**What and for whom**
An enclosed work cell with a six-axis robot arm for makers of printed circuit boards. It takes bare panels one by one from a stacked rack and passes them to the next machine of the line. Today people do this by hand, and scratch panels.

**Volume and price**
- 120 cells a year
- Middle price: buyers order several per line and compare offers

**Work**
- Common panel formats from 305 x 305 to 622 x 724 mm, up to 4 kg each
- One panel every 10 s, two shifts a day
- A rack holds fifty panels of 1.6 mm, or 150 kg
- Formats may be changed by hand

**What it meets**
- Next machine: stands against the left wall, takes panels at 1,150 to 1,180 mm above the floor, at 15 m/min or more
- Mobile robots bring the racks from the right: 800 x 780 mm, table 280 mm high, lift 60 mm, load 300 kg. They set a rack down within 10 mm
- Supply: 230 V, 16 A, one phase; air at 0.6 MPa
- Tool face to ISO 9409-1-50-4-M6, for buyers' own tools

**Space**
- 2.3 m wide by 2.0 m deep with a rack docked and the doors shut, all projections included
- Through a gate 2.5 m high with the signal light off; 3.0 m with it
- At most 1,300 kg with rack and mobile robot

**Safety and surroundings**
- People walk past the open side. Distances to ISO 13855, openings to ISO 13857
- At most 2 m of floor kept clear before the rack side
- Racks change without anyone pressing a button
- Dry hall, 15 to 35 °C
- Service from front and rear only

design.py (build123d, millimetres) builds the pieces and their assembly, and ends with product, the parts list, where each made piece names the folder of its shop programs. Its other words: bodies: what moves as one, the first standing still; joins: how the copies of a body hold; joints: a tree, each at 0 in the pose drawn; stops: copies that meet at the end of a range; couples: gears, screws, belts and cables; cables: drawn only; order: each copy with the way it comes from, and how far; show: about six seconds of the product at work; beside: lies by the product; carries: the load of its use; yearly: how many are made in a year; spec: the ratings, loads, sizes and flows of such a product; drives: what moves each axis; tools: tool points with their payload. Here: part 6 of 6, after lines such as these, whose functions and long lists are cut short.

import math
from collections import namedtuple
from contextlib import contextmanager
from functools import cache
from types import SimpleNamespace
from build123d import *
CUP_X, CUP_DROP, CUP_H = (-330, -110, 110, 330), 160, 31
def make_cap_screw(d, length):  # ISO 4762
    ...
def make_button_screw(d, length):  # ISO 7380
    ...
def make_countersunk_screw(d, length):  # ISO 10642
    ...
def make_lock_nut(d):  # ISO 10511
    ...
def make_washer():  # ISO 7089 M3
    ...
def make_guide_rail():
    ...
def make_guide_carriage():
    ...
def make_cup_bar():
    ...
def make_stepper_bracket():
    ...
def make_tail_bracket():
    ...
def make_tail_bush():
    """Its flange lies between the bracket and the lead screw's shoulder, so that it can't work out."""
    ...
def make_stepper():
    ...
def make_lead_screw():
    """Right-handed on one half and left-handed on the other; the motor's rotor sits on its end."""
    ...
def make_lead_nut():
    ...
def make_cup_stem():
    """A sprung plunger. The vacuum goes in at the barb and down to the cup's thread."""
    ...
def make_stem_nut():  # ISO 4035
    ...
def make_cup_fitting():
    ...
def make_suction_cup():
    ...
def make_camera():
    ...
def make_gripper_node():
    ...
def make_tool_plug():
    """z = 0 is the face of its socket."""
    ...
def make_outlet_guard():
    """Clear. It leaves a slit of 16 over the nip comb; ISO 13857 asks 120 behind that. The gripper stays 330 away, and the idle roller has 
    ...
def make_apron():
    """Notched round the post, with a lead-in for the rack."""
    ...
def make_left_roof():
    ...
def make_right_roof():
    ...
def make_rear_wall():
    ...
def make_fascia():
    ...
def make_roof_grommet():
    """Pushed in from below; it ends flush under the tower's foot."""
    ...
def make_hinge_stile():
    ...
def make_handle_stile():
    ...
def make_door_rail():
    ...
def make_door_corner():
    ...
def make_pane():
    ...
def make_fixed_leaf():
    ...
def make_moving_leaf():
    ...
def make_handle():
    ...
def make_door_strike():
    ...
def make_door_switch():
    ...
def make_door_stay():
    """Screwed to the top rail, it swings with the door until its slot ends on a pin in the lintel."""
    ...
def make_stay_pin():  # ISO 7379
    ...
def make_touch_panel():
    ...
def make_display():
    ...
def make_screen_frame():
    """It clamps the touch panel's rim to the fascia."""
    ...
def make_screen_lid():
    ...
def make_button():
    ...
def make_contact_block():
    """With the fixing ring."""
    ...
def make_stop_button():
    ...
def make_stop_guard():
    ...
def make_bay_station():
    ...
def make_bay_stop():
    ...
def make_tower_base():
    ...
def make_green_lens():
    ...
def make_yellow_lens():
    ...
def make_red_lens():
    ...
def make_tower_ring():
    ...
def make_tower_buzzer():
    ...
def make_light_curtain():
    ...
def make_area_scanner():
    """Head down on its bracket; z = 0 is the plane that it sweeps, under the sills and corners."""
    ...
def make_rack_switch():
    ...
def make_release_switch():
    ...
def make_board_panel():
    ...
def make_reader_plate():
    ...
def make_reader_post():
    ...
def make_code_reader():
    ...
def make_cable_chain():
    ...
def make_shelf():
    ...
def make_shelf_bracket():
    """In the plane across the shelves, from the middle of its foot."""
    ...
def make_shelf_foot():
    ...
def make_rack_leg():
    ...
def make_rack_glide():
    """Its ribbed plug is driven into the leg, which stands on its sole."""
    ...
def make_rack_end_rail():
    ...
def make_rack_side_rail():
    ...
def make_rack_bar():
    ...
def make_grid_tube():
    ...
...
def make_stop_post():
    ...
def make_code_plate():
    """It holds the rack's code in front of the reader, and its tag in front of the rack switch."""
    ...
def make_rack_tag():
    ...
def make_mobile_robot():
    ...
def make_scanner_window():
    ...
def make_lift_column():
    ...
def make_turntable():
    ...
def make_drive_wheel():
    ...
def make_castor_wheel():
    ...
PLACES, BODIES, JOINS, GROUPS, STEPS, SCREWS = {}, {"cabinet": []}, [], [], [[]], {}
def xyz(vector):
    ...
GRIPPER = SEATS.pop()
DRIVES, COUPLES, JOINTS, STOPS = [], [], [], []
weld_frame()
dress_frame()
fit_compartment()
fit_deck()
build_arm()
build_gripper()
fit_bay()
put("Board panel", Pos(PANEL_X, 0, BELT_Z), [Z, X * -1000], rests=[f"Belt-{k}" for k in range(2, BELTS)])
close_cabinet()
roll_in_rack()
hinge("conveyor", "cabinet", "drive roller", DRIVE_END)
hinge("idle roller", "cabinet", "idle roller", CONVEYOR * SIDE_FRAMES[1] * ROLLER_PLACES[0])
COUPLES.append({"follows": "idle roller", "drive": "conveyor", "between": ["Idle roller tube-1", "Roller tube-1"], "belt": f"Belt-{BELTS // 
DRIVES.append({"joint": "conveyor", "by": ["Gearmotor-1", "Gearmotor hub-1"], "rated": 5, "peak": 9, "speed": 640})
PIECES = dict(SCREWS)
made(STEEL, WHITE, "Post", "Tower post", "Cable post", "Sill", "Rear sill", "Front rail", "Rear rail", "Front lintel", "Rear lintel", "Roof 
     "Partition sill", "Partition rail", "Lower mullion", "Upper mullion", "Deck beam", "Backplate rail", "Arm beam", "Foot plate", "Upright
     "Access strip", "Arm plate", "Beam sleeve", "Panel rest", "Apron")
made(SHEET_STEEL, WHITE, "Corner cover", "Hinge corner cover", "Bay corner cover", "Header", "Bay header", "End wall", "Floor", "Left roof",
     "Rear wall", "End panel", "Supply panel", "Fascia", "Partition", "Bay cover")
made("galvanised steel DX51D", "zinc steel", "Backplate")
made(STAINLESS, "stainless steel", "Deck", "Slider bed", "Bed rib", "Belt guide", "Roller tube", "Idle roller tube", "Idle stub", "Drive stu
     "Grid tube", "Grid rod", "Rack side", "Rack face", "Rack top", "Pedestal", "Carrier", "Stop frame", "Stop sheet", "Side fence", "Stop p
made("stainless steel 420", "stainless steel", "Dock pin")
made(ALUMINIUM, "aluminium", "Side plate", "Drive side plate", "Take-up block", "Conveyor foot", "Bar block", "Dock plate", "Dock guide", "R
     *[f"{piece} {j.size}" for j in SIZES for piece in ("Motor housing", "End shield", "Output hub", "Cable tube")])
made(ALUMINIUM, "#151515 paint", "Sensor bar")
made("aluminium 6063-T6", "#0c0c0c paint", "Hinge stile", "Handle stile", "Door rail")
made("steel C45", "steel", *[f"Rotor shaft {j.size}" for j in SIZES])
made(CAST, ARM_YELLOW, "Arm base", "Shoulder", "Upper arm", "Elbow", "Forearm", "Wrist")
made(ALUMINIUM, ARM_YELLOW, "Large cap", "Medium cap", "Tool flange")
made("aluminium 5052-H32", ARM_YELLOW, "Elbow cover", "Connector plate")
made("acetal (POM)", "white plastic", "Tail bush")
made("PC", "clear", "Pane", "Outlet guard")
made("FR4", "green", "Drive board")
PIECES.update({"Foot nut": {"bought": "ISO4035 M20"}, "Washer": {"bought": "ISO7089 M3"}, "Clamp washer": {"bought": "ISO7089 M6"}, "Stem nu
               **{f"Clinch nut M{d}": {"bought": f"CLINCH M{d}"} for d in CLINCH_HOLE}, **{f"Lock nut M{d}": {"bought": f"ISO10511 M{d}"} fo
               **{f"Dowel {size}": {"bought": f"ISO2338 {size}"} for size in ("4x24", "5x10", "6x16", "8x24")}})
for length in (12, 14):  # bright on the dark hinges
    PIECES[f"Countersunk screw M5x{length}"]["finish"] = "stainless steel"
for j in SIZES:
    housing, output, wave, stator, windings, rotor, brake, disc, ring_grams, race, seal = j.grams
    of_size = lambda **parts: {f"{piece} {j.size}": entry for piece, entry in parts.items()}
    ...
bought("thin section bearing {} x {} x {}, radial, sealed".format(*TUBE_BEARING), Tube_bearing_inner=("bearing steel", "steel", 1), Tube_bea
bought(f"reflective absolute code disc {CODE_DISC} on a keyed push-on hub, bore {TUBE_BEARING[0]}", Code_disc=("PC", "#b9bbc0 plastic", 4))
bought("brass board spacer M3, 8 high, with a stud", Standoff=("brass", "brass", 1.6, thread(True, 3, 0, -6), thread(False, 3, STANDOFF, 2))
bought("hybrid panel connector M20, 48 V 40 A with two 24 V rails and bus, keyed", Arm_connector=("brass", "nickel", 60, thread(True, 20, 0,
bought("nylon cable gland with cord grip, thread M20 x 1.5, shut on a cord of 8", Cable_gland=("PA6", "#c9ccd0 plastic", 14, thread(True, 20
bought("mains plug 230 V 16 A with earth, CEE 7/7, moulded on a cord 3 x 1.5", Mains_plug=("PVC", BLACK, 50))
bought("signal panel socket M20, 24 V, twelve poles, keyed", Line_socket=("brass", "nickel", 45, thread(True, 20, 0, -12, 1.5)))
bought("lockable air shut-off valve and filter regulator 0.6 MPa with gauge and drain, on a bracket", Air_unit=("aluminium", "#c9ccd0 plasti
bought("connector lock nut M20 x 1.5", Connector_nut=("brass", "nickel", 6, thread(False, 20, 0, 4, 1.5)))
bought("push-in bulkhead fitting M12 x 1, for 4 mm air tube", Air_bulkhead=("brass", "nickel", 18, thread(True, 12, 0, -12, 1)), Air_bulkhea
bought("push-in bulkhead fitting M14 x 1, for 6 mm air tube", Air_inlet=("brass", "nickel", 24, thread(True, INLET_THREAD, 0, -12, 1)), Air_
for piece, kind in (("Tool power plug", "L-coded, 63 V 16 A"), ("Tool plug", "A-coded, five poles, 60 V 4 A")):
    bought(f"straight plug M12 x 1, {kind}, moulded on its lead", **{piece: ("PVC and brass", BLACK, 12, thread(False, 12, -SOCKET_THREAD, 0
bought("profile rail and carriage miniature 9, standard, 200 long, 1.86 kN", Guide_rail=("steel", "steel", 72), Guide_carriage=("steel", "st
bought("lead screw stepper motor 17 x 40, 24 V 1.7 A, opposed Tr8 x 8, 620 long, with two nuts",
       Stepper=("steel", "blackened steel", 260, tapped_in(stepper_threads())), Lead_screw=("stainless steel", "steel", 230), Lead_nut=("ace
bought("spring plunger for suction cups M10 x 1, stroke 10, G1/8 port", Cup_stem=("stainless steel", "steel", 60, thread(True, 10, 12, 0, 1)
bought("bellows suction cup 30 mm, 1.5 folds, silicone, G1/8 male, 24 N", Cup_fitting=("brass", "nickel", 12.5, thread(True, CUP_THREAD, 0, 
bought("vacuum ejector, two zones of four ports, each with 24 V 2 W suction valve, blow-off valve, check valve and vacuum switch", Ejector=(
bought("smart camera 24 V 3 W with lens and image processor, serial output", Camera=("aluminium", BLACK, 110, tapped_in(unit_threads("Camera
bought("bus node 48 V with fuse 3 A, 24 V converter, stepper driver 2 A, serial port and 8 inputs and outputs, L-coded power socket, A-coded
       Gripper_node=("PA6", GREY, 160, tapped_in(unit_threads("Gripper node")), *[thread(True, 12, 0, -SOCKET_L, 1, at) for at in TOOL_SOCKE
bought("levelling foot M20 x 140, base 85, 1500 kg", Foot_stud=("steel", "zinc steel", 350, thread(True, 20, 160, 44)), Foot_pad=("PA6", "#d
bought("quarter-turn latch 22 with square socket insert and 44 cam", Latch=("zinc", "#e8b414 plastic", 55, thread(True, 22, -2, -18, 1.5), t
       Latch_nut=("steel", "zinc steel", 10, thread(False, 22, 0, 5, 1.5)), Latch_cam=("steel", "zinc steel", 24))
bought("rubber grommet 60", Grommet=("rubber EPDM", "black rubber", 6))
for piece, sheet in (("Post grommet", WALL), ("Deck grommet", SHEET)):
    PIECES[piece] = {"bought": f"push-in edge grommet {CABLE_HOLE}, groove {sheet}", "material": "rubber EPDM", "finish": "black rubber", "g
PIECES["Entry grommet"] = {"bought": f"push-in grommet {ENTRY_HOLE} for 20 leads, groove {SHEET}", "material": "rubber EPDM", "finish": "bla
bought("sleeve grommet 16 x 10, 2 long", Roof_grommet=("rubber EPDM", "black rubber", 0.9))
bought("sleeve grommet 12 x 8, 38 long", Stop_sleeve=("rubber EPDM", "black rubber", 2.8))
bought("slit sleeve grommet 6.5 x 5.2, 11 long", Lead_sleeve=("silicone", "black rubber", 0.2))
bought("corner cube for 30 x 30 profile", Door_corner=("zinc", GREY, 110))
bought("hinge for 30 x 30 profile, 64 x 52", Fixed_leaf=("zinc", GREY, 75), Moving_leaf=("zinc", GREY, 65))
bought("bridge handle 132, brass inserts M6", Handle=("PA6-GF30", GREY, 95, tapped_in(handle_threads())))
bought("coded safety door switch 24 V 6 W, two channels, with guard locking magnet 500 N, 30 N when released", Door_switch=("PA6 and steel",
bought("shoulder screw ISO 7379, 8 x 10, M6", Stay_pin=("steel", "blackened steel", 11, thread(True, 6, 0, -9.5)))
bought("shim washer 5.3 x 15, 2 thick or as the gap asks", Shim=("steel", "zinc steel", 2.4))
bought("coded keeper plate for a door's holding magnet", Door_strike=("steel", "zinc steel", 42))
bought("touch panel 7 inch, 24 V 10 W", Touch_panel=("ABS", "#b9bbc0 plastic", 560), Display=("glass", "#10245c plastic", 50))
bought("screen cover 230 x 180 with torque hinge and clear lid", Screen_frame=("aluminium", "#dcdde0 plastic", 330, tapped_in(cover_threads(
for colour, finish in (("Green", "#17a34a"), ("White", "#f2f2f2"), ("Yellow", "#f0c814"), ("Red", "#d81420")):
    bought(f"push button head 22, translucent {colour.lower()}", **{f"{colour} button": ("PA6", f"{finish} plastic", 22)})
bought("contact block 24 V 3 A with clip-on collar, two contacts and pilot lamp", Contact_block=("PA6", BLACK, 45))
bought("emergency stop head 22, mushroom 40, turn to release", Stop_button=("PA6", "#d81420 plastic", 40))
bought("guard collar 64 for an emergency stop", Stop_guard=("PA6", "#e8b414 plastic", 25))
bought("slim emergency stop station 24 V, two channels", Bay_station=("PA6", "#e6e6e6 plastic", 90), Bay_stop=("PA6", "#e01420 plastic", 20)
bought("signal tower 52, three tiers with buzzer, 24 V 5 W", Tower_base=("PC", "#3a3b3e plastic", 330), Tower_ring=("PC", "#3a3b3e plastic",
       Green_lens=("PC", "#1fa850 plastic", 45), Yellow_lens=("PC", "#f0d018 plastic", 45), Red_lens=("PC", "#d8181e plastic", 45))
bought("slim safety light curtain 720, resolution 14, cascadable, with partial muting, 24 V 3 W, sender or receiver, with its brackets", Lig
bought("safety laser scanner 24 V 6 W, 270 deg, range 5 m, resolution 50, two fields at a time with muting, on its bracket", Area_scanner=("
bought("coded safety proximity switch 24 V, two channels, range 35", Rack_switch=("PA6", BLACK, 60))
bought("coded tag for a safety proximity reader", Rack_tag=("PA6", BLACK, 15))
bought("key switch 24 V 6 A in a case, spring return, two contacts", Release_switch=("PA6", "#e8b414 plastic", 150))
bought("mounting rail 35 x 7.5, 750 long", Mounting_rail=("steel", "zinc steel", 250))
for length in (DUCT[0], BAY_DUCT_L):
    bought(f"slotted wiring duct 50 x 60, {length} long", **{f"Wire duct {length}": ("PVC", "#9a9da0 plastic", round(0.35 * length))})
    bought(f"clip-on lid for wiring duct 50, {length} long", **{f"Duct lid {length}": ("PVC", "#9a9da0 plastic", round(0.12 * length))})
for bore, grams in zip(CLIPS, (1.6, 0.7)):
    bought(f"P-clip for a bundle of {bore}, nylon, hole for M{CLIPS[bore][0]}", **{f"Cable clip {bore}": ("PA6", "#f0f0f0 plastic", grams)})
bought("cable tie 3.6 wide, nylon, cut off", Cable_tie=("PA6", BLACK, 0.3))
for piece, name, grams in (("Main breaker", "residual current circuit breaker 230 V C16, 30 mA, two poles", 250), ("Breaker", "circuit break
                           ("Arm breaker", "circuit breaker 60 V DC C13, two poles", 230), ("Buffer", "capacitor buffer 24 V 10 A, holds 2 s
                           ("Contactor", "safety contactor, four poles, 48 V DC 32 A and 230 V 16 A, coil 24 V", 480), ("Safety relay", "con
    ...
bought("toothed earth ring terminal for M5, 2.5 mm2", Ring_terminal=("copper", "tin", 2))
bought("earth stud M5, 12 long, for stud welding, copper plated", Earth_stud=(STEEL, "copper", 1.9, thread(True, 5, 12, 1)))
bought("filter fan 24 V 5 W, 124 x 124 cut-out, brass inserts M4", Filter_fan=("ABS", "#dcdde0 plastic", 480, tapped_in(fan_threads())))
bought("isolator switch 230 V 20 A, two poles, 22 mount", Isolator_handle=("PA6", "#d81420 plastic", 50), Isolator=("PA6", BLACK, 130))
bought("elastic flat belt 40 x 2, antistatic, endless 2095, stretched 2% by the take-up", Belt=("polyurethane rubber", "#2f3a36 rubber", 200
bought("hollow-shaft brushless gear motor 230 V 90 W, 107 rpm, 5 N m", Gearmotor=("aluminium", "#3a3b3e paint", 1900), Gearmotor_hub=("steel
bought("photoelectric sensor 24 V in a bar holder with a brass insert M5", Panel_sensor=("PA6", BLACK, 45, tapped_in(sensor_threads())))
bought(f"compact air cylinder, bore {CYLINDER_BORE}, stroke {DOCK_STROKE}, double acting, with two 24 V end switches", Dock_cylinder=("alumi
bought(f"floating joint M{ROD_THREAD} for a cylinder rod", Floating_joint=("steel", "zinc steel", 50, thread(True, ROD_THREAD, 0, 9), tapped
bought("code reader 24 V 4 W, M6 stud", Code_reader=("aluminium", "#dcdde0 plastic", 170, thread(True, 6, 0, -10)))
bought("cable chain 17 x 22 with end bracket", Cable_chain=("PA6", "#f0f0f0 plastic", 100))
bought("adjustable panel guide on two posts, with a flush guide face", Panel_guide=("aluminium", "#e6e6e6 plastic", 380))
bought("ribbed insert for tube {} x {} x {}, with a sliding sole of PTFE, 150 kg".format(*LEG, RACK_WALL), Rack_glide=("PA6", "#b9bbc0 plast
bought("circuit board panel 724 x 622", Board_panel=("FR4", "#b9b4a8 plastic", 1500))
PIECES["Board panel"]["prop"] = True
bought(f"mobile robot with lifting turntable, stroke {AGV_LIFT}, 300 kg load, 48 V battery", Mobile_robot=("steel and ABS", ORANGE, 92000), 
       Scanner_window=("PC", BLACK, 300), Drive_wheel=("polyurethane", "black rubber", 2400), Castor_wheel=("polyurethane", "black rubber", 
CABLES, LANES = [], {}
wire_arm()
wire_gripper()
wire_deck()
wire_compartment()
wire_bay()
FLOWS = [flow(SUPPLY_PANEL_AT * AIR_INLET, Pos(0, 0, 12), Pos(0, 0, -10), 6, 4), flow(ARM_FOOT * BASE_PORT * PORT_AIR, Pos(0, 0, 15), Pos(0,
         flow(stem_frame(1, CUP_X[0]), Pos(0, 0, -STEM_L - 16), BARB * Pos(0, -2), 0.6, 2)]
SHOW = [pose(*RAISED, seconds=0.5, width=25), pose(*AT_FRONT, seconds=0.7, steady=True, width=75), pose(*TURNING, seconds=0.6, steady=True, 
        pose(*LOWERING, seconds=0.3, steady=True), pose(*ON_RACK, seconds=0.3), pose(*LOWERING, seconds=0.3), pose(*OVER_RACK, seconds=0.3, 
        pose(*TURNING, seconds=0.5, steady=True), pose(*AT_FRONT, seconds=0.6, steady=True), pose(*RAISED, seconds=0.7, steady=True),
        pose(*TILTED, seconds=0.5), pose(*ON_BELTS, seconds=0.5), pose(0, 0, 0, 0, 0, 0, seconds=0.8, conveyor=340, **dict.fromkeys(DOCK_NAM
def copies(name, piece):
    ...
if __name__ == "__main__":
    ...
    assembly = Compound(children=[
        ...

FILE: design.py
        *copies("Camera", make_camera()),  # Camera
        *copies("Gripper node", make_gripper_node()),  # Gripper node
        *copies("Guide carriage", make_guide_carriage()),  # Guide carriage
        *copies("Guide rail", make_guide_rail()),  # Guide rail
        *copies("Cup bar", make_cup_bar()),  # Cup bar
        *copies("Washer", make_washer()),  # Washer
        *copies("Cap screw M3x5", make_cap_screw(3, 5)),  # Cap screw M3x5
        *copies("Cup stem", make_cup_stem()),  # Cup stem
        *copies("Stem nut", make_stem_nut()),  # Stem nut
        *copies("Cup fitting", make_cup_fitting()),  # Cup fitting
        *copies("Suction cup", make_suction_cup()),  # Suction cup
        *copies("Lead nut", make_lead_nut()),  # Lead nut
        *copies("Stepper", make_stepper()),  # Stepper
        *copies("Lead screw", make_lead_screw()),  # Lead screw
        *copies("Cap screw M4x20", make_cap_screw(4, 20)),  # Cap screw M4x20
        *copies("Lock nut M4", make_lock_nut(4)),  # Lock nut M4
        *copies("Stepper bracket", make_stepper_bracket()),  # Stepper bracket
        *copies("Tail bracket", make_tail_bracket()),  # Tail bracket
        *copies("Tail bush", make_tail_bush()),  # Tail bush
        *copies("Cap screw M6x30", make_cap_screw(6, 30)),  # Cap screw M6x30
        *copies("Tool power plug", make_tool_plug()),  # Tool power plug
        *copies("Tool plug", make_tool_plug()),  # Tool plug
        *copies("Apron", make_apron()),  # Apron
        *copies("Reader plate", make_reader_plate()),  # Reader plate
        *copies("Reader post", make_reader_post()),  # Reader post
        *copies("Cap screw M6x20", make_cap_screw(6, 20)),  # Cap screw M6x20
        *copies("Code reader", make_code_reader()),  # Code reader
        *copies("Cable chain", make_cable_chain()),  # Cable chain
        *copies("Rack switch", make_rack_switch()),  # Rack switch
        *copies("Release switch", make_release_switch()),  # Release switch
        *copies("Light curtain", make_light_curtain()),  # Light curtain
        *copies("Area scanner", make_area_scanner()),  # Area scanner
        *copies("Shelf foot", make_shelf_foot()),  # Shelf foot
        *copies("Shelf bracket", make_shelf_bracket()),  # Shelf bracket
        *copies("Shelf", make_shelf()),  # Shelf
        *copies("Bay station", make_bay_station()),  # Bay station
        *copies("Bay stop", make_bay_stop()),  # Bay stop
        *copies("Board panel", make_board_panel()),  # Board panel
        *copies("Outlet guard", make_outlet_guard()),  # Outlet guard
        *copies("Rear wall", make_rear_wall()),  # Rear wall
        *copies("Fascia", make_fascia()),  # Fascia
        *copies("Touch panel", make_touch_panel()),  # Touch panel
        *copies("Display", make_display()),  # Display
        *copies("Screen frame", make_screen_frame()),  # Screen frame
        *copies("Screen lid", make_screen_lid()),  # Screen lid
        *copies("Stop guard", make_stop_guard()),  # Stop guard
        *copies("Green button", make_button()),  # Green button
        *copies("Contact block", make_contact_block()),  # Contact block
        *copies("White button", make_button()),  # White button
        *copies("Yellow button", make_button()),  # Yellow button
        *copies("Red button", make_button()),  # Red button
        *copies("Stop button", make_stop_button()),  # Stop button
        *copies("Door switch", make_door_switch()),  # Door switch
        *copies("Cap screw M4x30", make_cap_screw(4, 30)),  # Cap screw M4x30
        *copies("Hinge stile", make_hinge_stile()),  # Hinge stile
        *copies("Pane", make_pane()),  # Pane
        *copies("Handle stile", make_handle_stile()),  # Handle stile
        *copies("Door rail", make_door_rail()),  # Door rail
        *copies("Door corner", make_door_corner()),  # Door corner
        *copies("Button screw M6x20", make_button_screw(6, 20)),  # Button screw M6x20
        *copies("Handle", make_handle()),  # Handle
        *copies("Cap screw M6x40", make_cap_screw(6, 40)),  # Cap screw M6x40
        *copies("Door strike", make_door_strike()),  # Door strike
        *copies("Countersunk screw M4x10", make_countersunk_screw(4, 10)),  # Countersunk screw M4x10
        *copies("Fixed leaf", make_fixed_leaf()),  # Fixed leaf
        *copies("Moving leaf", make_moving_leaf()),  # Moving leaf
        *copies("Countersunk screw M5x14", make_countersunk_screw(5, 14)),  # Countersunk screw M5x14
        *copies("Countersunk screw M5x12", make_countersunk_screw(5, 12)),  # Countersunk screw M5x12
        *copies("Door stay", make_door_stay()),  # Door stay
        *copies("Stay pin", make_stay_pin()),  # Stay pin
        *copies("Left roof", make_left_roof()),  # Left roof
        *copies("Right roof", make_right_roof()),  # Right roof
        *copies("Roof grommet", make_roof_grommet()),  # Roof grommet
        *copies("Tower ring", make_tower_ring()),  # Tower ring
        *copies("Tower base", make_tower_base()),  # Tower base
        *copies("Green lens", make_green_lens()),  # Green lens
        *copies("Yellow lens", make_yellow_lens()),  # Yellow lens
        *copies("Red lens", make_red_lens()),  # Red lens
        *copies("Tower buzzer", make_tower_buzzer()),  # Tower buzzer
        *copies("Rack leg", make_rack_leg()),  # Rack leg
        *copies("Rack end rail", make_rack_end_rail()),  # Rack end rail
        *copies("Rack side rail", make_rack_side_rail()),  # Rack side rail
        *copies("Grid tube", make_grid_tube()),  # Grid tube
        *copies("Grid rod", make_grid_rod()),  # Grid rod
        *copies("Rack bar", make_rack_bar()),  # Rack bar
        *copies("Rack side", make_rack_side()),  # Rack side
        *copies("Rack face", make_rack_face()),  # Rack face
        *copies("Rack top", make_rack_top()),  # Rack top
        *copies("Pedestal", make_pedestal()),  # Pedestal
        *copies("Carrier", make_carrier()),  # Carrier
        *copies("Code plate", make_code_plate()),  # Code plate
        *copies("Stop frame", make_stop_frame()),  # Stop frame
        *copies("Stop sheet", make_stop_sheet()),  # Stop sheet
        *copies("Side fence", make_side_fence()),  # Side fence
        *copies("Rack glide", make_rack_glide()),  # Rack glide
        *copies("Rack tag", make_rack_tag()),  # Rack tag
        *copies("Button screw M4x16", make_button_screw(4, 16)),  # Button screw M4x16
        *copies("Panel guide", make_panel_guide()),  # Panel guide
        *copies("Stop post", make_stop_post()),  # Stop post
        *copies("Cap screw M6x90", make_cap_screw(6, 90)),  # Cap screw M6x90
        *copies("Drive wheel", make_drive_wheel()),  # Drive wheel
        *copies("Castor wheel", make_castor_wheel()),  # Castor wheel
        *copies("Scanner window", make_scanner_window()),  # Scanner window
        *copies("Mobile robot", make_mobile_robot()),  # Mobile robot
        *copies("Lift column", make_lift_column()),  # Lift column
        *copies("Turntable", make_turntable()),  # Turntable
    ])

product = {
    "name": "Circuit board loader with a six-axis arm",
    "yearly": 120,
    "pieces": PIECES,
    "bodies": BODIES,
    "joins": JOINS,
    # The ranges are those of the arm alone. In the cabinet the controller fences them: J2 meets a roof beam at -48, or at -28 where J1 swings the elbow under one, and is stopped at -26, and the gripper could meet the conveyor, the walls and the arm
    "joints": JOINTS,
    "stops": STOPS,
    "couples": COUPLES,
    # With 4 kg, the work cycle asks 108, 37 and 14 N m of J2, J3 and J4, and 148, 51 and 17 while it speeds up.
    "drives": DRIVES,
    # Eight cups hold 192 N, against 54 N from 4 kg in motion. The camera works out where the panel lies, and sends only that over the bus.
    # The width axis sets the cups to a panel's width. For a shorter panel the outer zone is shut off, which leaves 96 N, and its stems are moved in, clear of the guides.
    "tools": [{"on": "Gripper frame-1", "at": xyz((GRIPPER * Pos(0, 0, -CUP_DROP)).position), "payload_kg": 4}],
    # 230 V 16 A: plug, cord through the gland, isolator, main breaker with residual current trip, then a breaker each for the drives and for the 24 V supply.
    #   Earth: from the cord to its own screw in the frame; from the frame to the terminal row, and by a strap to each painted sheet round the compartment and to the fascia.
    # Drives' rail, 230 V 6 A: the 48 V supply, and through two poles of each contactor the conveyor drive (120 W), whose cable of 6 reaches the 90 W gear motor.
    # 48 V 13 A, 30 A peak: supply, arm breaker, the other poles of both contactors in series, arm controller with its braking chopper, hybrid cable of 9 up the rear left post, arm connector,
    #   then power (5: 2 x 1.5 mm2, plugs of 15 A) and bus (4: CAN and both 24 V rails, plugs of 3 A a pin) from drive board to drive board and on to the gripper node.
    #   Each drive board: three half bridges (15 A, 30 A peak) for its motor (7 to 14 A, 20 to 30 A peak; three cores of 1.5 mm2), a switch for its 24 V brake (0.35 A; lead of 2),
    #   the sensors for its encoder ring and its code disc, and a thermistor at the bridges; the windings' heat is worked out from the measured current.
    #   Its link bears 100 V. Of the 7.8 A of ripple at 14 A, 28 ceramics take 0.2 A each, and two polymer cans, rated 3 A, take 1.5 A each.
    #   Gripper node, behind the two tool plugs and its own fuse of 3 A: stepper driver 2 A (motor 1.7 A; lead of 4), and 24 V 1 A for the camera and for the ejector's valves and vacuum switches (leads of 3).
    #   The power plug is L-coded and the bus plug A-coded, so that neither enters the other's socket.
    # 24 V 10 A: supply, buffer, fused terminal row, then controller, safety relay, network switch, arm controller, the drive boards' logic, valve terminal and two fans (0.2 A each).
    #   Curtains and area scanners (24 W in all; leads of 4) take it from the safety relay's terminals. No stop cuts this rail, and the buffer outlasts the rotors when the mains fail.
    #   Each joint is absolute within one turn: the code disc gives the link's angle within 0.5 deg, which picks the motor's turn of 3.6, and the encoder ring gives the rest.
    #   J3, J4 and J6 travel more than a turn. The arm controller keeps the angles at which the brakes closed in retentive memory, and picks the whole turn by them at power-up.
    #   A joint that disagrees with its kept angle is referenced from the pendant before the arm runs.
    #   The zeros are measured once at the works and kept in the arm controller; the keyed disc keeps them through a change of board. The width is homed against the stops of its rails.
    #   Controller: three lit buttons, tower, panel sensor, pressure switch, the docks' end switches, valves, the next machine. Network switch: touch panel, code reader, arm controller, the plant.
    # Safety relay, in: both stop buttons, both door locks, both pairs of curtains, rack switch, release key, the pendant's mode key and enabling switch, the contactors' mirror contacts,
    #   the side and lane fields of both area scanners, the controller's call for a rack, and the white button as monitored reset.
    #   Out: both contactors, the conveyor drive's safe torque off, the dump valve, the door locks, the curtains' two muting zones, a signal to the controller, and the safe rail.
    # Safe rail, 24 V 4 A: relay, arm controller, bus, then each board's gate drivers and brake (2.2 A in all). Without it no bridge switches and all brakes close, whatever the firmware does.
    #   The release key gives this rail alone, with the 48 V off: the brake that is chosen on the touch panel opens against its shorted motor, and the axis yields to a hand.
    # At work: the lower curtain is muted while the rack switch sees a rack's tag; the rack's top, the aprons and the bay cover then shut the way up to the arm, but for a slot of 11 (19 at the lead-ins).
    #   The scanners give the stopping distance that the curtains can't: they sweep the floor at 85 to 1650 beyond the gripper (ISO 13855: 1600 x 0.23 s + 1166 + 100), and the floor of an empty bay.
    # Rack change: the arm parks over the conveyor; on the controller's call the relay cuts the safe rail and the conveyor's torque without latching, and leaves contactors and air on. The dock pins drop.
    #   While both scanners see the rack's legs in the lane, for 20 s at most, the lane field, the lower curtain and the upper one's beams below 1280 are muted: the lifted rack reaches 1260.
    #   With the tag read, both pins up and all fields clear, the drives come on again by themselves. A side field or a higher beam that is broken latches the stop until the white button is pressed.
    #   Each pin's cone draws with about 580 N, and the rack slides on its glides. Pins that are up leave the stop frame 5.5 or more from the curtain; a rack that they can't draw home is set down anew.
    # Air 0.6 MPa: air unit, inlet, dump valve, valve terminal, then two tubes to each dock cylinder, and one through the arm to the ejector and its eight cups, whose check valves keep the panel at a stop.
    "cables": CABLES,
    # Earth studs and clinch nuts go into their sheets before the coat, and are masked.
    "order": GROUPS + STEPS[0],
    "show": SHOW,
    "carries": [{"on": ["Carrier-1"], "newtons": 1500}],  # a stack up to 80 high, under the tops of its stops: fifty common panels, or 150 kg of heavy copper ones
    "beside": [f"{piece}-1" for piece in ("Mobile robot", "Rack leg")],  # each stands free on the floor, inside the bay
    "spec": {"grams": 1000000, "volts": 230, "watts": 1200, "flows": FLOWS},
}
